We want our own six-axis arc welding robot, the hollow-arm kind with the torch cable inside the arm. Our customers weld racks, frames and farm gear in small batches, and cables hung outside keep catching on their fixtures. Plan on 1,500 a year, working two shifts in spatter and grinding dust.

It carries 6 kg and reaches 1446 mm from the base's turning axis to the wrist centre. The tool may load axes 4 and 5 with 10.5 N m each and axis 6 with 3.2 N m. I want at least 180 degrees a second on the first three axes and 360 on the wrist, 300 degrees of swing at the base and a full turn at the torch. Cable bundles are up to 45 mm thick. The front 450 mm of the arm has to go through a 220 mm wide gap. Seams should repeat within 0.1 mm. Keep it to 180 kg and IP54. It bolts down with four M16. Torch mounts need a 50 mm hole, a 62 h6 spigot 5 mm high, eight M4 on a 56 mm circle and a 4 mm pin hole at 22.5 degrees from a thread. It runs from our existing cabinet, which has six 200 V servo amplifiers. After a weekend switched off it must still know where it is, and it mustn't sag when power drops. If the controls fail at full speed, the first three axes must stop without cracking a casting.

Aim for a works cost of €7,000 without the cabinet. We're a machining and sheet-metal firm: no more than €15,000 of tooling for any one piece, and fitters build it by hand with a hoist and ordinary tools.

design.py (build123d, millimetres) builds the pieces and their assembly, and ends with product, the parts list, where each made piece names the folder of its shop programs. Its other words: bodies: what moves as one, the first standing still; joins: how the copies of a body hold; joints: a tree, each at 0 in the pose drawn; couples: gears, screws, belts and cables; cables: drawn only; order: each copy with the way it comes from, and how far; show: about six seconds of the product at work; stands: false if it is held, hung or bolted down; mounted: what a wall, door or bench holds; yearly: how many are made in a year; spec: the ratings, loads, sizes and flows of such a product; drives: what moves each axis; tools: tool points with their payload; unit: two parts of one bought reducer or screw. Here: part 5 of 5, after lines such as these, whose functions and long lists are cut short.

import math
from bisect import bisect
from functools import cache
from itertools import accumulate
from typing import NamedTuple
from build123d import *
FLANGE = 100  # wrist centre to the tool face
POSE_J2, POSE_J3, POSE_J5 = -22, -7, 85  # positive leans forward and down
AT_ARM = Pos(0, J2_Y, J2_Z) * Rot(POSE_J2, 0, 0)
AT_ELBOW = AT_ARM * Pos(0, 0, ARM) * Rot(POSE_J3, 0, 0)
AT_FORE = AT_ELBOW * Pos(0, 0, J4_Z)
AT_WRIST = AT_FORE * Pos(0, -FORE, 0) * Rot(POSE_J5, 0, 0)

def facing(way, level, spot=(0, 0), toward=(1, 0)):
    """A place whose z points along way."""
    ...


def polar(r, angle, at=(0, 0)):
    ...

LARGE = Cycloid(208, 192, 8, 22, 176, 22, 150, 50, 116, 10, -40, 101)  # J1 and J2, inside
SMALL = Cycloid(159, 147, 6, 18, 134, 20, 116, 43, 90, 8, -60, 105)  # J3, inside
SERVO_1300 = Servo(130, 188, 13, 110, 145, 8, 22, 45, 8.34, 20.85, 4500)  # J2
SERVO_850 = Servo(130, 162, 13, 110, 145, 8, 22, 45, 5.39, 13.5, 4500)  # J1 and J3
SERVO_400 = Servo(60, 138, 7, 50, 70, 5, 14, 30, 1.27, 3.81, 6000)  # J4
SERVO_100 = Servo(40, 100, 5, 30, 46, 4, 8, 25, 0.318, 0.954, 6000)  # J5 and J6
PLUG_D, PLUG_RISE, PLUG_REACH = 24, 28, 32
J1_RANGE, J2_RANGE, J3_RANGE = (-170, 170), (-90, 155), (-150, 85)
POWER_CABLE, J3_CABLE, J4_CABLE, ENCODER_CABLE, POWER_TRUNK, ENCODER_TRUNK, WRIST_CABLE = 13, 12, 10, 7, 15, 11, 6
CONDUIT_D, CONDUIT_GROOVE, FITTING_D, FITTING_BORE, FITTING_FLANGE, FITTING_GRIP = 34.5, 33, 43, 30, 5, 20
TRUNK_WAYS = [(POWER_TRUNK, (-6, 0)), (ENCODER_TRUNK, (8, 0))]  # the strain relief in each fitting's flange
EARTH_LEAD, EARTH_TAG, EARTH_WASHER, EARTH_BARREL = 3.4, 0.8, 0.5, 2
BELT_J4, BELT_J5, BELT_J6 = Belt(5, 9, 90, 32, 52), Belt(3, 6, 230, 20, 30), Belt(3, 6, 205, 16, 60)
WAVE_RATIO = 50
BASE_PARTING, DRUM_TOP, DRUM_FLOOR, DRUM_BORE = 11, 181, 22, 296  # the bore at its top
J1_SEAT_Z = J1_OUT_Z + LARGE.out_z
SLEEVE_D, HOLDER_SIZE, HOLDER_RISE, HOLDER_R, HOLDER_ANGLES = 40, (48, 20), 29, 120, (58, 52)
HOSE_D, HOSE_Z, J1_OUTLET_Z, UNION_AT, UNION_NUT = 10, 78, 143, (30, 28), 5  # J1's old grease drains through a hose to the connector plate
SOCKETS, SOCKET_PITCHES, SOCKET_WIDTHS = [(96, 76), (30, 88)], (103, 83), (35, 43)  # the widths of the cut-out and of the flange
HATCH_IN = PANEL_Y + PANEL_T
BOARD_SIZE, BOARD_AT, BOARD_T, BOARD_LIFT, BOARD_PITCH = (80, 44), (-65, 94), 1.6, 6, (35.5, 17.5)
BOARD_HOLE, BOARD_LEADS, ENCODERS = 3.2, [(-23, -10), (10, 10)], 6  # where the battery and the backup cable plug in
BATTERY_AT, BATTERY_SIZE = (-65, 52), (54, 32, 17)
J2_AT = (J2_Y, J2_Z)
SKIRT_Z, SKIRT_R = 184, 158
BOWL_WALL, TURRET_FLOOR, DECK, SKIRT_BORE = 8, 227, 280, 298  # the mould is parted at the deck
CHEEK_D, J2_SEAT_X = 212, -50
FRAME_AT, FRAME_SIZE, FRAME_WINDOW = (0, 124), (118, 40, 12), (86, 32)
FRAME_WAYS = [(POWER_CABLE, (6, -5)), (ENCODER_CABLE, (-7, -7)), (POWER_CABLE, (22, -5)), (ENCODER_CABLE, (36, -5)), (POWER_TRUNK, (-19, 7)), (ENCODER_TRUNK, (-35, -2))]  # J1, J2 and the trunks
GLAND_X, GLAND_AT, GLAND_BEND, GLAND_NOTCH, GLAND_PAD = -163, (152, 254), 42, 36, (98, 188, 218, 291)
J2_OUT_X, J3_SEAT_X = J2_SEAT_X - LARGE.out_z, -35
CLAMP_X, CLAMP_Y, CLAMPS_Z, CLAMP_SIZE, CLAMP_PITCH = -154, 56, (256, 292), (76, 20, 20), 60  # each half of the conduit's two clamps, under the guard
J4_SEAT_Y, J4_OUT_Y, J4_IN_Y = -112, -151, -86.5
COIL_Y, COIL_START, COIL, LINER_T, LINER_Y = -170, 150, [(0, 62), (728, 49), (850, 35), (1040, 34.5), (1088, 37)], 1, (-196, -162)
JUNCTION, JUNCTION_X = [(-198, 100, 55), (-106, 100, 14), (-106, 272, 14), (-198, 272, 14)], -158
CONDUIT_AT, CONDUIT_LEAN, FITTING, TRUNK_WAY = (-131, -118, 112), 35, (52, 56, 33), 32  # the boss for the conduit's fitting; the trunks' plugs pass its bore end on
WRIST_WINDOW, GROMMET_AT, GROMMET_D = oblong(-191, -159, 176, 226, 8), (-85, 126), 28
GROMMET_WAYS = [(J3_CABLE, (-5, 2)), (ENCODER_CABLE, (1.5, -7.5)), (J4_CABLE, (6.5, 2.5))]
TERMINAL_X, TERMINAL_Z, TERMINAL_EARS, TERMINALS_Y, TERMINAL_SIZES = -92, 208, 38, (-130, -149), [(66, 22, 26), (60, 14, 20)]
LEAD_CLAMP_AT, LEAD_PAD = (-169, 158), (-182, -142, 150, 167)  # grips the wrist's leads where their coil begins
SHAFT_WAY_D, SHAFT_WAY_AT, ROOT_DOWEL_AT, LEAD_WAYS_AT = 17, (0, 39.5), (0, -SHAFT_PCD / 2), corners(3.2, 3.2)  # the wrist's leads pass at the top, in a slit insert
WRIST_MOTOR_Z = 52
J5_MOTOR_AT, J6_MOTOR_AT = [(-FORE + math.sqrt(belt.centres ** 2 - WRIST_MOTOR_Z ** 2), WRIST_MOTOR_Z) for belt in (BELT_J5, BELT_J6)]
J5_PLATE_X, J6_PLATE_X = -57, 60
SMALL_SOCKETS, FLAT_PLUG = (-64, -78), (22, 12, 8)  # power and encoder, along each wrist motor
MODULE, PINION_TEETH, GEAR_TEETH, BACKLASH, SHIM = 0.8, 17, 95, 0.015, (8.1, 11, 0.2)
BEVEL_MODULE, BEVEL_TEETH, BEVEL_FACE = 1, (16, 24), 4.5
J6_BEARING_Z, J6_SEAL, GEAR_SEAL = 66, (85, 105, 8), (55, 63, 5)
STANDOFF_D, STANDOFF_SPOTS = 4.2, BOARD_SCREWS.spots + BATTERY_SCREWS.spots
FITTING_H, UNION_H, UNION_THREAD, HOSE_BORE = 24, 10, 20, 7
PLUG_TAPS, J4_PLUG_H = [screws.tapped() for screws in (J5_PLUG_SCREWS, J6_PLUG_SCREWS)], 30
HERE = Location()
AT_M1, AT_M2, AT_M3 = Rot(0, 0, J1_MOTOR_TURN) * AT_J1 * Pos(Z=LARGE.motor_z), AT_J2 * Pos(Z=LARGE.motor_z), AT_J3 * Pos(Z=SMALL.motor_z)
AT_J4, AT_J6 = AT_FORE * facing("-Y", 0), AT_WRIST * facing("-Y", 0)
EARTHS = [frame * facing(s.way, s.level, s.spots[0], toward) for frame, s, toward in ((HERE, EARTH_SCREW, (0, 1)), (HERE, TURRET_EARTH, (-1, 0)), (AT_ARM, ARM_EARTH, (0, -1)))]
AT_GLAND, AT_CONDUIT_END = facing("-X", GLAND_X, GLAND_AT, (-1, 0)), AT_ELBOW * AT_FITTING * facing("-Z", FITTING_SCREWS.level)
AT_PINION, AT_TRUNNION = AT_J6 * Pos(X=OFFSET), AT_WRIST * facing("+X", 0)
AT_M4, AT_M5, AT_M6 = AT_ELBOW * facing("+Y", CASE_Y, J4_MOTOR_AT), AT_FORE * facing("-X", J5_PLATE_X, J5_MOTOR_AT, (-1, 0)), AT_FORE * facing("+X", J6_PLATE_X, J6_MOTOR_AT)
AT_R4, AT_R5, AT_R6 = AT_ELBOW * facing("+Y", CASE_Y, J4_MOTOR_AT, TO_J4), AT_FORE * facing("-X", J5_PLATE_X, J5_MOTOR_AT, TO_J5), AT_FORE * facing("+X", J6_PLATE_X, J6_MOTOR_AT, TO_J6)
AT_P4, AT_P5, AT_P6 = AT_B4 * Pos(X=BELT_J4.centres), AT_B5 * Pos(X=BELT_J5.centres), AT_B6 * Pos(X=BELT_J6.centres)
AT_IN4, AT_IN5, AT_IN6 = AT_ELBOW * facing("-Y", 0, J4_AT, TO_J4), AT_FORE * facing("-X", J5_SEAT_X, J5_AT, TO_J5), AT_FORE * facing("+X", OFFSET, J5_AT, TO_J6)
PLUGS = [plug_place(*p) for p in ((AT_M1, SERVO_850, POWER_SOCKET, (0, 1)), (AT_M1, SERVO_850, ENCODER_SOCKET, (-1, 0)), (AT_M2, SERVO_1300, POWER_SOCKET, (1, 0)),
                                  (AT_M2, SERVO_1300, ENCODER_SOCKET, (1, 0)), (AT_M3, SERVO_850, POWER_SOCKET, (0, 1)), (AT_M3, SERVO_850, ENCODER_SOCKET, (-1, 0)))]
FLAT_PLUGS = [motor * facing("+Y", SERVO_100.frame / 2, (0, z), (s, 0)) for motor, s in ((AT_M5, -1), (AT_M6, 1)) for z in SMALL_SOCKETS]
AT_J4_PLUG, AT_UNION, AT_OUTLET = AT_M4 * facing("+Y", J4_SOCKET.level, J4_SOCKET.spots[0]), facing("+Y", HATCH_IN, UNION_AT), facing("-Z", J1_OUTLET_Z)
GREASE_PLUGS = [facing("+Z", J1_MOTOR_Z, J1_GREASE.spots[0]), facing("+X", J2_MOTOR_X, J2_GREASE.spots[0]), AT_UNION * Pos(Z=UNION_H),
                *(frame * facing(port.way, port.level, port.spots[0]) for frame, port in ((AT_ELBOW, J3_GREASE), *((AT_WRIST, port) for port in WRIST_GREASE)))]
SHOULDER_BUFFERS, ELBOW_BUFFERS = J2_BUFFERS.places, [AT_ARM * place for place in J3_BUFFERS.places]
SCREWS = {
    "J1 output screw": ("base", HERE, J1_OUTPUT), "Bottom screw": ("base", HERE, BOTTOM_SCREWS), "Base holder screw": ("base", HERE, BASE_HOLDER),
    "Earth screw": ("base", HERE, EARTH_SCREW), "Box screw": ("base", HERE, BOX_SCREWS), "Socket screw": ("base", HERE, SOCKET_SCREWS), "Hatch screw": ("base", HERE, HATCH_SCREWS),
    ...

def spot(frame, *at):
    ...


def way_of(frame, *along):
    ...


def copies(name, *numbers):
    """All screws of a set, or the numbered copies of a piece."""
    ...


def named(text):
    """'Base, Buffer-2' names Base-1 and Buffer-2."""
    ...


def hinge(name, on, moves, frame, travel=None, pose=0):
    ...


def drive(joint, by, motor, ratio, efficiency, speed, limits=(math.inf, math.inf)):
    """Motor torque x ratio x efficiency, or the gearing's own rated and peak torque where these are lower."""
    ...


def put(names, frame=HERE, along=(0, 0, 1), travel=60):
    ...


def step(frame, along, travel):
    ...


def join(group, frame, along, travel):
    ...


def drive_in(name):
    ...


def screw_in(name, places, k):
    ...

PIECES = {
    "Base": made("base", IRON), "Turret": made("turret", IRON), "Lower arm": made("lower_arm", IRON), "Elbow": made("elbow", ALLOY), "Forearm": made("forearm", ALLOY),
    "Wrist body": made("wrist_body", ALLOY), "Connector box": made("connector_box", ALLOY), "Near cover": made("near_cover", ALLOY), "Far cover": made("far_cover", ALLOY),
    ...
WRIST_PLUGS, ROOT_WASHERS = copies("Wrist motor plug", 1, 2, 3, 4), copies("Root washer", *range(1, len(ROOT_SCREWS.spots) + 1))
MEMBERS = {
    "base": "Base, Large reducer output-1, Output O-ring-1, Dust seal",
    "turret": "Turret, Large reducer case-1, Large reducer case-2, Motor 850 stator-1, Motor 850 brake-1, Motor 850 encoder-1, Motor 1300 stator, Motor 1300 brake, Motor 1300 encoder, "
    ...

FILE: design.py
PRESSED = [("Ring gear", "Tool flange"), ("Key hole plug", "Forearm"), ("Arm cap-1", "Lower arm"), ("Arm cap-2", "Lower arm"), ("Access plug-1", "Forearm"), ("Access plug-2", "Forearm"), ("Dust seal", "Base"),
           ("Elbow grommet", "Elbow"), ("Lead insert", "J4 shaft"),
           ("J4 seal", "Elbow"), ("Tube seal", "J4 shaft"), ("J6 seal", "Seal ring"), ("Gear seal", "Wrist body"), ("Bevel seal", "Trunnion"), ("Dowel", "Forearm"), ("Diamond dowel", "Forearm"), ("Root dowel", "Forearm"),
           ("Input bearing inner", "J5 shaft"), ("J4 bearing inner", "J4 shaft"), ("J5 bearing inner", "Trunnion"), *((f"Small bearing inner-{k}", "Pinion shaft" if k < 3 else "Bevel shaft") for k in (1, 2, 3, 4)),
           *((f"Standoff-{k + 1}", "Battery hatch") for k in range(len(STANDOFF_SPOTS)))]
# Retaining compound fills the bevel wheel's bore and flat, and bears 10 N m there against 2.9 at J6's peak; warmed to 250 C it lets go.
GLUED = [("Bevel wheel", "Pinion shaft"), *((f"Small bearing outer-{k}", "Pinion sleeve" if k < 3 else "Trunnion") for k in (1, 2, 3, 4)), ("Coil liner", "Elbow")]
CLAMPED = [("J6 pulley", "Bevel shaft")]

X, MX, Y, MY, UP, DOWN = (1, 0, 0), (-1, 0, 0), (0, 1, 0), (0, -1, 0), (0, 0, 1), (0, 0, -1)


def wrist_motor_steps(axis, k, at, rotor_at):
    return {"group": f"{axis} motor", "steps": [
        put(f"Motor 100 case-{k}, Motor 100 rotor-{k}"), put(f"Wrist motor plate-{k}", at, UP, 30), drive_in(f"{axis} motor screw"),
        put(f"{axis} motor pulley", at, UP, 30), put(f"Set screw M3-{2 * k - 1}", rotor_at, X, 8)]}


# The harness is made and tested on the bench, with all its plugs. It is fed in from the tunnel: the plugs go up through the turret's window one by one, and the hinged holders, the frame,
# the two-part conduit, its fittings and its clamps all close round the cables from the side. It comes out the same way, and no contact is made on the robot.
# Covers, connector box, plate, hatch, seal ring, trunnion and the strain wave reducers are bedded on liquid gasket, which is not drawn
ORDER = [
    put("Base"), put("Output O-ring-1, Dust seal", travel=15), put("Harness holder-1", travel=170), drive_in("Base holder screw"),
    {"group": "turret", "steps": [put("Turret"), put("Motor O-ring-1, Large case O-ring-1", HERE, DOWN, 100), screw_in("Buffer", SHOULDER_BUFFERS, 1), screw_in("Buffer", SHOULDER_BUFFERS, 2),
                                  put("Large reducer case-1, Large reducer output-1, Large reducer input gear-1", HERE, DOWN, 120), drive_in("J1 case screw"), put("Harness holder-2", HERE, DOWN, 20), drive_in("Turret holder screw")]},
    join("turret", HERE, UP, 80), drive_in("J1 output screw"), put("J1 stop", travel=180), put("Stop screw", HERE, Y, 20),
    put("Harness frame", travel=140), put(copies("Frame screw"), travel=140), put("Conduit gland", HERE, MX, 20), drive_in("Gland screw"),
    {"put": named("Motor 850 stator-1, Motor 850 rotor-1, Motor 850 brake-1, Motor 850 encoder-1"), "path": [(0, 0, 47), (0, 30, 0), (0, 0, 330)]},
    put(copies("J1 motor screw"), travel=350), put("Grease plug-1", travel=200), drive_in("J1 gear screw"), put("Drain fitting", HERE, DOWN, 160), put("Bottom cover", HERE, DOWN, 20), drive_in("Bottom screw"),
    put("Motor O-ring-2", HERE, X, 20), put("Grease plug-2", HERE, X, 12), put("Large case O-ring-2", HERE, MX, 30), put("Large reducer case-2, Large reducer output-2, Large reducer input gear-2", HERE, MX, 100), drive_in("J2 case screw"),
    {"group": "arm", "steps": [put("Lower arm"), put("Output O-ring-2, Output O-ring-3", HERE, X, 10), put("Arm cap-1, Arm cap-2", HERE, X, 20), screw_in("J3 buffer", ELBOW_BUFFERS, 1), screw_in("J3 buffer", ELBOW_BUFFERS, 2)]},
    join("arm", HERE, MX, 70), drive_in("J2 output screw"),
    put("Motor 1300 stator, Motor 1300 rotor, Motor 1300 brake, Motor 1300 encoder", HERE, X, 80), drive_in("J2 motor screw"), drive_in("J2 gear screw"), put("Outlet plug-1", HERE, MX, 50),
    *(put(f"Motor plug-{k + 1}", PLUGS[k], UP, 10) for k in range(4)),

    {"group": "elbow", "steps": [
        put("Elbow"), {"put": named("Coil liner"), "in_place": "wound"}, put("Neck cover", AT_ELBOW, X, 20), drive_in("Neck screw"), put("Motor O-ring-3", AT_ELBOW, X, 20), screw_in("Grease plug", GREASE_PLUGS, 4),
        put("J3 case O-ring", AT_ELBOW, MX, 15), put("J3 reducer case, J3 reducer output, J3 reducer input gear", AT_ELBOW, MX, 90), drive_in("J3 case screw"),
        # The J4 reducer's case is screwed down last, once the shaft's bearing has centred it.
        put("J4 reducer case, J4 reducer output, J4 wave generator", AT_ELBOW, Y, 70),
        {"group": "J4 shaft", "steps": [put("J4 shaft"), put("J4 bearing inner, J4 bearing outer", AT_ELBOW, MY, 40), put("Tube seal", AT_ELBOW, Y, 15)]},
        join("J4 shaft", AT_ELBOW, MY, 100), drive_in("J4 output screw"), drive_in("J4 case screw"), put("J4 seal, Lead insert", AT_ELBOW, MY, 40),
        {"group": "J4 motor", "steps": [put("Motor 400 case, Motor 400 rotor"), put("J4 motor plate", AT_M4, UP, 40), drive_in("J4 motor screw"), put("J4 motor pulley", AT_M4, UP, 30), put("Set screw M4", AT_R4, X, 8)]},
        join("J4 motor", AT_ELBOW, Y, 150), drive_in("J4 plate screw"), put("J4 pulley", AT_ELBOW, Y, 20), drive_in("J4 pulley screw"), {"put": named("J4 belt"), "in_place": "wound"},
        put("Case cover", AT_ELBOW, Y, 40), put("Torch tube", AT_ELBOW, Y, 130), drive_in("Tube screw"), drive_in("Case cover screw"),
        put("Motor shield", AT_ELBOW, X, 80), drive_in("Shield screw"), put("J4 motor plug", AT_J4_PLUG, UP, 35),
        put("Elbow grommet", AT_ELBOW, Y, 12), put("Conduit fitting", AT_CONDUIT_END, UP, 15), drive_in("Fitting screw"),
        put("Terminal block, Encoder terminal block, Lead clamp", AT_ELBOW, MX, 80), drive_in("Terminal screw"), drive_in("Lead clamp screw")]},
    join("elbow", HERE, X, 150), drive_in("J3 output screw"),
    put("Motor 850 stator-2, Motor 850 rotor-2, Motor 850 brake-2, Motor 850 encoder-2", HERE, X, 80), drive_in("J3 motor screw"), drive_in("J3 gear screw"), put("Outlet plug-2", HERE, MX, 40),
    *(put(f"J3 motor plug-{k}", PLUGS[3 + k], UP, 10) for k in (1, 2)),
    {"group": "fork", "steps": [put("Forearm"), put("Root dowel", AT_FORE, Y, 20)]},
    join("fork", AT_FORE, MY, 30), {"put": ROOT_WASHERS[:2], "path": [step(AT_FORE, MY, 10), step(AT_FORE, UP, 70)]}, put(ROOT_WASHERS[2:], AT_FORE, MY, 10),
    put(copies("Root screw"), AT_FORE, MY, 220), put("Access plug-1, Access plug-2", AT_FORE, MY, 12),
    {"group": "wrist", "steps": [
        put("Wrist body"), put("Gear seal", AT_J6, UP, 50),
        {"group": "pinion", "steps": [put("Pinion shaft"), put("Small bearing inner-2, Small bearing outer-2", AT_J6, DOWN, 50), put("Wave washer-1", AT_J6, DOWN, 45), put("Pinion sleeve", AT_J6, DOWN, 50),
                                      put("Small bearing inner-1, Small bearing outer-1", AT_J6, DOWN, 25), put("Bevel shim-1", AT_J6, DOWN, 20)]},
        # The wheel is held in sight in the trunnion's bore, while the pinion's sleeve slides in by hand.
        {"put": named("Bevel wheel"), "path": [step(AT_J6, DOWN, 6), (30, 0, 0)]}, join("pinion", AT_J6, UP, 80), put("Set screw M3-4", AT_WRIST, X, 15),
        {"group": "flange", "steps": [put("Tool flange"), put("J6 bearing inner, J6 bearing outer", AT_J6, DOWN, 20), put("Ring gear", AT_J6, DOWN, 10), drive_in("Ring gear screw")]},
        join("flange", AT_J6, UP, 45), put("Seal ring", AT_J6, UP, 25), drive_in("Seal ring screw"), put("Sleeve screw-1, Sleeve screw-2", AT_WRIST, X, 15), put("J6 seal", AT_J6, UP, 20),
        *(screw_in("Grease plug", GREASE_PLUGS, k) for k in (5, 6, 7, 8)), put("J5 reducer case, J5 reducer output, J5 wave generator", AT_WRIST, MX, 30), drive_in("J5 case screw")]},
    join("wrist", AT_FORE, MY, 130), put("Dowel, Diamond dowel", AT_FORE, MX, 25), drive_in("J5 output screw"),
    {"group": "J5 shaft", "steps": [put("J5 shaft"), put("Input bearing inner, Input bearing outer", AT_FORE, MX, 30)]}, join("J5 shaft", AT_FORE, MX, 25), drive_in("J5 shaft screw"),
    {"group": "bevel", "steps": [put("Bevel shaft"), put("Bevel shim-2", AT_WRIST, X, 35), put("Small bearing inner-3, Small bearing outer-3", AT_WRIST, X, 35)]},
    {"group": "trunnion", "steps": [put("Trunnion"), put("J5 bearing inner, J5 bearing outer", AT_FORE, X, 20), put("Bevel seal", AT_WRIST, X, 15), join("bevel", AT_WRIST, MX, 40),
                                    put("Wave washer-2", AT_WRIST, X, 20), put("Small bearing inner-4, Small bearing outer-4", AT_WRIST, X, 20)]},
    join("trunnion", AT_FORE, X, 35), drive_in("Trunnion screw"),
    wrist_motor_steps("J5", 1, AT_M5, AT_R5), join("J5 motor", AT_FORE, MX, 130), drive_in("J5 plate screw"),
    wrist_motor_steps("J6", 2, AT_M6, AT_R6), join("J6 motor", AT_FORE, X, 130), drive_in("J6 plate screw"),
    put("J5 pulley", AT_FORE, MX, 25), put("Set screw M3-2", AT_P5, X, 8), put("J6 pulley", AT_FORE, X, 25), drive_in("Hub screw"), {"put": named("J5 belt, J6 belt"), "in_place": "wound"},
    put(WRIST_PLUGS, AT_FORE, UP, 30), drive_in("J5 plug screw"), drive_in("J6 plug screw"), put("Motor hatch", AT_FORE, UP, 20), drive_in("Motor hatch screw"),
    put("Far cover", AT_FORE, MX, 25), drive_in("Far cover screw"), put("Key hole plug", AT_FORE, X, 20), put("Near cover", AT_FORE, X, 25), drive_in("Near cover screw"),
    put("Junction cover", AT_ELBOW, MX, 20), drive_in("Junction screw"),
    put("Earth terminal-2, Earth sleeve-2, Earth terminal-3, Earth sleeve-3", HERE, MX, 10), put("Earth washer-2, Earth washer-3", HERE, MX, 10), drive_in("Turret earth screw"), drive_in("Arm earth screw"),
    put("Conduit clamp-1, Conduit clamp-2", HERE, MX, 20), put("Conduit clamp-3, Conduit clamp-4", HERE, MX, 20), put("Cable guard", AT_ARM, MX, 50), drive_in("Guard screw"),
    {"group": "hood", "steps": [put("Hood"), put("Tie plate", HERE, MY, 10), drive_in("Tie plate screw"), put("Tie plate nut-1, Tie plate nut-2", HERE, Y, 10)]},
    join("hood", HERE, UP, 90), drive_in("Hood screw"), put("Lifting yoke", travel=200), put(copies("Yoke screw"), travel=200),
    put("Zero plate-1, Zero plate-2", HERE, X, 15), drive_in("J2 zero screw"), drive_in("J3 zero screw"),
    put("Earth terminal, Earth sleeve", HERE, Y, 10), put("Earth washer", HERE, Y, 10), drive_in("Earth screw"),
    {"group": "plate", "steps": [put("Connector plate"), put("Drain union", HERE, Y, 25), put("Drain nut", HERE, MY, 20), screw_in("Grease plug", GREASE_PLUGS, 3)]},
    put("Connector box", HERE, Y, 20), join("plate", HERE, Y, 25), drive_in("Box screw"), put("Power socket, Encoder socket", HERE, Y, 25), drive_in("Socket screw"),
    {"group": "battery", "steps": [put("Battery hatch"), put(copies("Standoff", 1, 2, 3, 4, 5, 6), HERE, Y, 12), put("Battery board, Battery pack", HERE, MY, 15), drive_in("Board screw"), drive_in("Battery screw")]},
    join("battery", HERE, Y, 40), drive_in("Hatch screw")]

FRAMES = {"base": HERE, "turret": HERE, "arm": AT_ARM, "elbow": AT_ELBOW, "forearm": AT_FORE}


def via(body, at, along, frame=None):
    frame = frame or FRAMES[body]
    return [body, spot(frame, *at), way_of(frame, *along)]


def into_plug(body, k):
    return via(body, (PLUG_REACH, 0, PLUG_RISE), MX, PLUGS[k])


def cable(d, *through, finish="black rubber"):
    return {"d": d, "finish": finish, "through": list(through)}


def beside(at, du, dv=0):
    return at[0] + du, at[1] + dv


def round_j1(body, r, angle, z, turn, rise=0):
    return via(body, (*polar(r, angle), z), (*polar(turn, angle + 90), rise))


def j1_sleeve(bend=-46, lane=126):
    """From the holder on the drum's floor round to a rolling bend, and back under the turret to the other holder. The bend travels half as far as J1, so neither run is used up."""
    (start, end), low, high = HOLDER_ANGLES, DRUM_FLOOR + SLEEVE_D / 2, J1_SEAT_Z - SLEEVE_D / 2
    return [*(round_j1("base", HOLDER_R, start + a, DRUM_FLOOR + HOLDER_RISE, -1) for a in (5, -5)), *(round_j1("base", lane, a, low, -1) for a in (15, -15, bend)),
            round_j1("base", lane, bend - math.degrees((high - low) / 2 / lane), (low + high) / 2, 0, 1), round_j1("base", lane, bend, high, 1),
            round_j1("turret", lane, -15, high, 1), *(round_j1("turret", HOLDER_R, end + a, SKIRT_Z - HOLDER_RISE, 1) for a in (-5, 5))]


def to_sleeve(socket, z, out, up):
    """From a socket through the tunnel into the sleeve; out and up are its place in the bundle."""
    x, height = SOCKETS[socket][0], DRUM_FLOOR + HOLDER_RISE + up
    return [via("base", (x, HATCH_IN - 12, z), MY), via("base", (30 + out, 152, height), MY), *(round_j1("base", HOLDER_R + out, HOLDER_ANGLES[0] + a, height, -1) for a in (5, 0))]


def from_sleeve(k):
    """A cable of the bundle, from the sleeve up through the window in the turret's floor and its way in the frame."""
    (out, up), at = BUNDLE[k], beside(FRAME_AT, *FRAME_WAYS[k][1])
    return [*(round_j1("turret", HOLDER_R + out, HOLDER_ANGLES[1] + a, SKIRT_Z - HOLDER_RISE + up, 1) for a in (0, 3)), *(via("turret", (*at, TURRET_FLOOR + z), UP) for z in (0, FRAME_SIZE[2]))]


def route(body, *rows):
    return [via(body, at, along) for at, along in rows]


def to_gland(k):
    """A trunk through the notch in the tail's wall, and round the gland's bend into the conduit."""
    r = GLAND_BEND - TRUNK_WAYS[k][1][0]
    bend = [(polar(r, a, (GLAND_BEND, FITTING_FLANGE)), polar(1, a - 90)) for a in (180, 135, 90)]
    return [*(via("turret", (x, 0, z), (dx, 0, dz), AT_GLAND) for (x, z), (dx, dz) in bend), via("turret", (GLAND_BEND + 8, 0, FITTING_FLANGE + r), X, AT_GLAND)]


def to_junction(k, bend):
    """A trunk from the conduit's end, through the fitting's strain relief, to its terminal block."""
    (u, _), y, top = TRUNK_WAYS[k][1], TERMINALS_Y[k], TERMINAL_X - TERMINAL_SIZES[k][2]
    return [*(via("elbow", (u, 0, z), DOWN, AT_CONDUIT_END) for z in (FITTING_FLANGE + 8, -FITTING[2] - 4)), *route("elbow", (bend, UP), ((top, y, TERMINAL_Z + 20), (1, 0.1, 0.9)))]


def through_grommet(way):
    dx, dz = GROMMET_WAYS[way][1]
    return [via("elbow", (GROMMET_AT[0] + dx, JUNCTION[1][0] + y, GROMMET_AT[1] - dz), Y) for y in (-6, 2)]


def wrist_lead(k):
    """From the terminal block through its clamp, coiled round the J4 shaft like a clock spring, through the insert in the shaft's flange, and over the motors to its plug."""
    y, held, (u, v) = COIL_Y - WRIST_CABLE * k, LEAD_CLAMP_AT[0] + WRIST_CABLE * (1.5 - k), beside(SHAFT_WAY_AT, *LEAD_WAYS_AT[(0, 3, 1, 2)[k]])
    coil = lambda body, r, a: via(body, (polar(r, a)[0], y, polar(r, a)[1]), (polar(1, a - 90)[0], 0, polar(1, a - 90)[1]), AT_FORE)
    x, top = (J5_PLATE_X - SMALL_SOCKETS[k] if k < 2 else J6_PLATE_X + SMALL_SOCKETS[k - 2]), WRIST_MOTOR_Z + (SERVO_100.frame + FLAT_PLUG[2]) / 2
    spiral = [(a + (b - a) * i / n, r + (s - r) * i / n) for (a, r), (b, s) in zip(COIL, COIL[1:]) for n in [math.ceil((b - a) / 56)] for i in range(n)] + COIL[-1:]
    return [via("elbow", (TERMINAL_X - TERMINAL_SIZES[k % 2][2], TERMINALS_Y[k % 2] - 4, 192 + 5 * k), (-0.6, -1, 0)), via("elbow", (-141 - 5 * k, held - 6, 168), DOWN), via("elbow", (-117, held, 131), X), *(via("elbow", (TERMINAL_X - 5, held, LEAD_CLAMP_AT[1] + dz), UP) for dz in (-6, 6)),
            *(coil("elbow" if a < COIL[-1][0] / 2 else "forearm", r, COIL_START - a) for a, r in spiral), via("forearm", (u, -204, v), MY), via("forearm", (u, -258, v), MY),
            via("forearm", (x, J5_MOTOR_AT[0] + 22, top), MY), via("forearm", (FLAT_PLUG[0] / 2, 0, FLAT_PLUG[2] / 2), MX, FLAT_PLUGS[k])]


PACK_PLUG, BACKUP_PLUG = [beside(BOARD_AT, *lead) for lead in BOARD_LEADS]
# Supply. The cabinet (3 x 380 V, 2 kVA; not drawn) holds the six amplifiers, the brake outputs and the two-channel stop circuit, whose contactors cut all motor power and drop the brakes.
#   Motor rail, 3 x 200 V from the amplifiers, Power socket: J1 and J3 6.9 A (17 A peak), J2 10.7 A (27 A), J4 2.8 A (8.5 A), J5 and J6 0.9 A (2.8 A).
#     J1 to J3 take two 16 A contacts for each phase. The amplifiers limit the current, and the cabinet's breaker fuses them.
#   Earth, 2.5 mm2 from the power socket to the earth screw on the base, on in each motor's cable, and by a lead along the conduit from the turret to the lower arm, which carries no motor.
#   Brake rail, 24 V 3 A from the cabinet, Power socket: one pair to each motor, in its power cable.
#   Encoder rail, 5 V 1.2 A with one serial pair for each encoder, Encoder socket.
#   Backup rail, 3.6 V 0.3 mA from the fused battery pack through the diodes of the battery board to the encoder socket, and on in the encoder cables.
#   J1 and J2: a power cable (4 x 2.5 + 2 x 0.5) and an encoder cable (3 pairs) each, from the sockets to Motor plug-1 to -4.
#   J3 to J6: a power trunk (4 x 1.5 + 20 x 0.5) and an encoder trunk (12 pairs) to the conduit gland, and in the conduit to the two terminal blocks in the elbow. From there two cables reach
#   J3 motor plug-1 and -2, a hybrid cable the J4 motor plug, and a power lead (6 x 0.25) and an encoder lead (3 pairs) each of the wrist's motors.
# Each of the six cables that pass J1 runs unbroken through the sleeve, and the trunks through the conduit; they are drawn up to the mouths only
BUNDLE = [(10.5, -2.5), (-1.5, 2), (5, 10.5), (-6, 12), (-3.5, -9.5), (-12, 2.5)]  # J1, J2 and the trunks, power before encoder
J2_LOOP = [*route("turret", ((-205, 13, 275), (0.25, -1, 0.6)), ((-177, -88, 356), (0, -1, 0.65))), *route("arm", ((-177, 26, -21), (0, -0.7, 1)), ((-177, 5, 47), UP), ((-176, 33, 128), (0, 0.6, 1)))]
# The arm's earth lead is tied along the far flank of that loop. It is 570 long, and its terminals stand 528 apart at most
EARTH_LOOP = [*route("turret", ((-207, 14, 297), (-0.3, -1, 0.35))), *([body, (x - (CONDUIT_D + EARTH_LEAD) / 2, y, z), along] for body, (x, y, z), along in J2_LOOP[1:]), *route("arm", ((-183, 69, 160), (0.75, 0.9, 0.7)))]
IN_CLAMPS = [via("arm", (CLAMP_X - CLAMP_SIZE[2], CLAMP_Y, z), UP) for z in (CLAMPS_Z[0] - CLAMP_SIZE[1] / 2, CLAMPS_Z[1] + CLAMP_SIZE[1] / 2)]
J3_LOOP = route("arm", ((-179, 83, 443), (-0.05, 0.15, 1)), ((-174, 60, 564), (0.25, -0.6, 1)), ((-145, -12, 635), (0.2, -1, 0.55)))
CABLES = [
    *(cable(d, *to_sleeve(k % 2, z, *at)) for k, (d, z, at) in enumerate(zip((POWER_CABLE, ENCODER_CABLE) * 2 + (POWER_TRUNK, ENCODER_TRUNK), (70, 64, 86, 84, 52, 74), BUNDLE))),
    cable(SLEEVE_D, *j1_sleeve(), finish="zinc steel"),
    cable(POWER_CABLE, *from_sleeve(0), into_plug("turret", 0)),
    cable(ENCODER_CABLE, *from_sleeve(1), *route("turret", ((-28, 104, 298), (-0.7, -0.35, 1)), ((-60, 90, 369), (0.2, -0.2, 1))), into_plug("turret", 1)),
    cable(POWER_CABLE, *from_sleeve(2), *route("turret", ((51, 76, 305), (0.6, -1, 0.45)), ((79, 24, 321), (0.45, -1, 0.25)), ((106, -53, 375), (0.1, -0.5, 1))), into_plug("turret", 2)),
    cable(ENCODER_CABLE, *from_sleeve(3), *route("turret", ((54, 87, 286), (0.6, -1, 0.45)), ((75, 53, 297), (0.6, -1, 0.25)), ((142, -59, 356), (0.45, -0.8, 1))), into_plug("turret", 3)),
    cable(POWER_TRUNK, *from_sleeve(4), *route("turret", ((-49, 139, 288), (-1, 0.25, 0.45)), ((-126, 156, 271), (-1, 0.15, -0.8))), *to_gland(0)),
    cable(ENCODER_TRUNK, *from_sleeve(5), *route("turret", ((-62, 125, 279), (-1, 0.1, 0.4)), ((-119, 136, 270), (-1, 0.3, -0.55))), *to_gland(1)),
    cable(CONDUIT_D, *(via("turret", (GLAND_BEND + x, 0, FITTING_FLANGE + GLAND_BEND), X, AT_GLAND) for x in (1, FITTING_GRIP)), *J2_LOOP, *IN_CLAMPS, *J3_LOOP,
          *(via("elbow", (0, 0, FITTING_FLANGE + z), DOWN, AT_CONDUIT_END) for z in (FITTING_GRIP, 1))),
    cable(EARTH_LEAD, via("turret", (14, 0, EARTH_BARREL), X, EARTHS[1]), *EARTH_LOOP, via("arm", (14, 0, EARTH_BARREL), MX, EARTHS[2]), finish="green plastic"),
    cable(POWER_TRUNK, *to_junction(0, (-147, -136, 169))), cable(ENCODER_TRUNK, *to_junction(1, (-140, -149, 178))),
    # The motors' cables pass behind the neck, outside the sweep of J3's buffers.
    cable(J3_CABLE, *route("elbow", ((-117, -133, 175), (-0.2, -0.5, -1)), ((-102, -138, 134), (1, 0.7, -1))), *through_grommet(0),
          *route("elbow", ((-70, -69, 120), (1, 0.5, -0.2)), ((-1, -69, 103), (1, 0.1, -0.15)), ((47, -41, 69), (0.7, 1, -0.2)), ((50, 29, 80), (-0.2, 1, -0.15)), ((37, 86, 44), (0.1, 0.4, -1))), into_plug("elbow", 4)),
    cable(ENCODER_CABLE, *route("elbow", ((-110, -146, 178), (0, 0.3, -1)), ((-97, -136, 142), (0.75, 0.7, -1))), *through_grommet(1),
          *route("elbow", ((-68, -78, 125), (1, 0.5, -0.65)), ((3, -77, 106), (1, 0.15, -0.15)), ((73, -60, 68), (1, 0.15, 0.15)), ((113, -15, 94), (0.35, 1, 0.2)), ((176, 73, 73), (0.1, 0.15, -1))), into_plug("elbow", 5)),
    cable(J4_CABLE, *route("elbow", ((-106, -123, 175), (0, -0.2, -1)), ((-83, -133, 137), (0.5, 0.5, -1))), *through_grommet(2),
          *route("elbow", ((-65, -77, 113), (1, 0.65, -0.8)), ((6, -85, 101), (1, 0.1, -0.05)), ((67, -76, 55), (1, -0.35, -0.7)), ((123, -124, 67), (0.7, -0.95, 1))), via("elbow", (0, 0, J4_PLUG_H), DOWN, AT_J4_PLUG)),
    *(cable(WRIST_CABLE, *wrist_lead(k)) for k in range(4)),
    cable(HOSE_D, via("base", (0, 0, FITTING_H - 8), UP, AT_OUTLET), via("base", (0, 42, HOSE_Z), Y), via("base", (0, 92, HOSE_Z), Y), via("base", (-4, 190, 44), (0, 1, -0.4)),
          via("base", (0, 0, 4 - UNION_THREAD), UP, AT_UNION), finish="white plastic"),
    cable(EARTH_LEAD, *(via("base", (x, 0, EARTH_BARREL), X, EARTHS[0]) for x in (14, 34)), via("base", (56, 252, 96), (0.5, 1, 1)), via("base", (SOCKETS[0][0] - 8, HATCH_IN - 12, 106), Y), finish="green plastic"),
    *(cable(1.5, via("base", (x, HATCH_IN - 23, BATTERY_AT[1]), MY), via("base", (x, HATCH_IN - 40, 68), UP), via("base", (x, HATCH_IN - 24, z), Y), via("base", (x, HATCH_IN - 8, z), Y), finish=finish)
      for (x, z), finish in ((PACK_PLUG, "red plastic"), (beside(PACK_PLUG, 2.5), "black plastic"))),
    cable(5, *(via("base", (BACKUP_PLUG[0], HATCH_IN - y, BACKUP_PLUG[1]), MY) for y in (8, 22)), via("base", (-15, HATCH_IN - 52, BACKUP_PLUG[1]), X), via("base", (SOCKETS[1][0], HATCH_IN - 12, BACKUP_PLUG[1]), Y))]

J6_RATIO = BELT_J6.driven / BELT_J6.motor * BEVEL_TEETH[1] / BEVEL_TEETH[0] * GEAR_TEETH / PINION_TEETH

product = {
    "name": "Six-axis arc welding robot, 6 kg, 1446 mm",
    "yearly": 1500,
    "pieces": PIECES,
    "bodies": {body: named(text) + [c for name, (on, _, _) in SCREWS.items() if on == body for c in copies(name)] for body, text in MEMBERS.items()},
    "joins": [[*named(f"{a}, {b}"), how] for how, pairs in (("press", PRESSED), ("glue", GLUED), ("clamp", CLAMPED)) for a, b in pairs],
    "joints": [
        hinge("J1", "base", "turret", Pos(Z=J1_SEAT_Z), J1_RANGE),
        hinge("J2", "turret", "arm", facing("+X", J2_SEAT_X, J2_AT), J2_RANGE, POSE_J2),
        hinge("J3", "arm", "elbow", AT_ELBOW * facing("+X", J3_SEAT_X), J3_RANGE, POSE_J3),
        hinge("J4", "elbow", "forearm", AT_J4 * Pos(Z=-J4_OUT_Y), (-150, 150)),
        hinge("J5", "forearm", "wrist", AT_TRUNNION, (-90, 135), POSE_J5),
        hinge("J6", "wrist", "flange", AT_J6 * Pos(Z=J6_BEARING_Z), (-210, 210)),
        hinge("J1 rotor", "turret", "J1 rotor", AT_M1), hinge("J2 rotor", "turret", "J2 rotor", AT_M2), hinge("J3 rotor", "elbow", "J3 rotor", AT_M3),
        hinge("J4 input", "elbow", "J4 input", AT_P4), hinge("J4 rotor", "elbow", "J4 rotor", AT_M4),
        hinge("J5 input", "forearm", "J5 input", AT_IN5), hinge("J5 rotor", "forearm", "J5 rotor", AT_M5),
        hinge("J6 pinion", "wrist", "J6 pinion", AT_PINION * Pos(Z=35)), hinge("J6 input", "wrist", "J6 input", AT_TRUNNION * Pos(Z=66)), hinge("J6 rotor", "forearm", "J6 rotor", AT_M6)],
    "couples": [
        {"follows": "J1 rotor", "drive": "J1", "ratio": LARGE.ratio, "between": named("Large reducer input gear-1, Large reducer output-1"), "unit": True},
        {"follows": "J2 rotor", "drive": "J2", "ratio": -LARGE.ratio, "between": named("Large reducer input gear-2, Large reducer output-2"), "unit": True},
        {"follows": "J3 rotor", "drive": "J3", "ratio": SMALL.ratio, "between": named("J3 reducer input gear, J3 reducer output"), "unit": True},
        {"follows": "J4 input", "drive": "J4", "ratio": WAVE_RATIO, "between": named("J4 wave generator, J4 reducer output"), "unit": True},
        {"follows": "J4 rotor", "drive": "J4 input", "between": named("J4 motor pulley, J4 pulley"), "belt": "J4 belt-1"},
        {"follows": "J5 input", "drive": "J5", "ratio": -WAVE_RATIO - 1, "between": named("J5 wave generator, J5 reducer case"), "unit": True},
        {"follows": "J5 rotor", "drive": "J5 input", "between": named("J5 motor pulley, J5 pulley"), "belt": "J5 belt-1"},
        {"follows": "J6 pinion", "drive": "J6", "ratio": -GEAR_TEETH / PINION_TEETH, "between": named("Pinion shaft, Ring gear")},
        {"follows": "J6 input", "drive": "J6 pinion", "ratio": -BEVEL_TEETH[1] / BEVEL_TEETH[0], "between": named("Bevel shaft, Bevel wheel")},
        {"follows": "J6 rotor", "drive": "J6 input", "between": named("J6 motor pulley, J6 pulley"), "belt": "J6 belt-1"}],
    "drives": [
        drive("J1", "Motor 850 stator-1, Motor 850 rotor-1", SERVO_850, LARGE.ratio, 0.8, 230),
        drive("J2", "Motor 1300 stator, Motor 1300 rotor", SERVO_1300, LARGE.ratio, 0.8, 200),
        drive("J3", "Motor 850 stator-2, Motor 850 rotor-2", SERVO_850, SMALL.ratio, 0.8, 230, (412, 1029)),
        drive("J4", "Motor 400 case, Motor 400 rotor", SERVO_400, WAVE_RATIO * BELT_J4.driven / BELT_J4.motor, 0.7, 430, (43, 62)),
        drive("J5", "Motor 100 case-1, Motor 100 rotor-1", SERVO_100, (WAVE_RATIO + 1) * BELT_J5.driven / BELT_J5.motor, 0.7, 430, (17, 39)),
        {**drive("J6", "Motor 100 case-2, Motor 100 rotor-2", SERVO_100, J6_RATIO, 0.88, 630, (9, 16)), "with": "J5"}],  # the bevel teeth set its peak
    "tools": [{"on": "Tool flange-1", "at": spot(AT_J6, 0, 0, FLANGE), "payload_kg": 6}],
    "cables": CABLES,
    "order": ORDER,
    "show": [{"move": {"J1": -60, "J2": 45, "J3": 20, "J4": 35, "J5": -40, "J6": -110}, "seconds": 1.6},
             {"move": {"J1": -45, "J2": 62, "J3": 22, "J4": 45, "J5": -50, "J6": -110}, "seconds": 0.8},
             {"move": {"J1": 45, "J2": 62, "J3": 22, "J4": -45, "J5": -50, "J6": 110}, "seconds": 2.4, "steady": True},
             {"move": {"J1": 0, "J2": 0, "J3": 0, "J4": 0, "J5": 0, "J6": 0}, "seconds": 1.6}],
    "stands": False,
    "mounted": ["Base-1"],
    "spec": {"grams": 180000, "ip": 54, "mates": [["Tool flange-1", "PCD 56"]],
             "loads": [{"on": "Tool flange-1", "newtons": 60, "way": [0, 0, -1]}, *({"joint": joint, "newton_metres": moment} for joint, moment in (("J4", 10.5), ("J5", 10.5), ("J6", 3.2)))]},
}
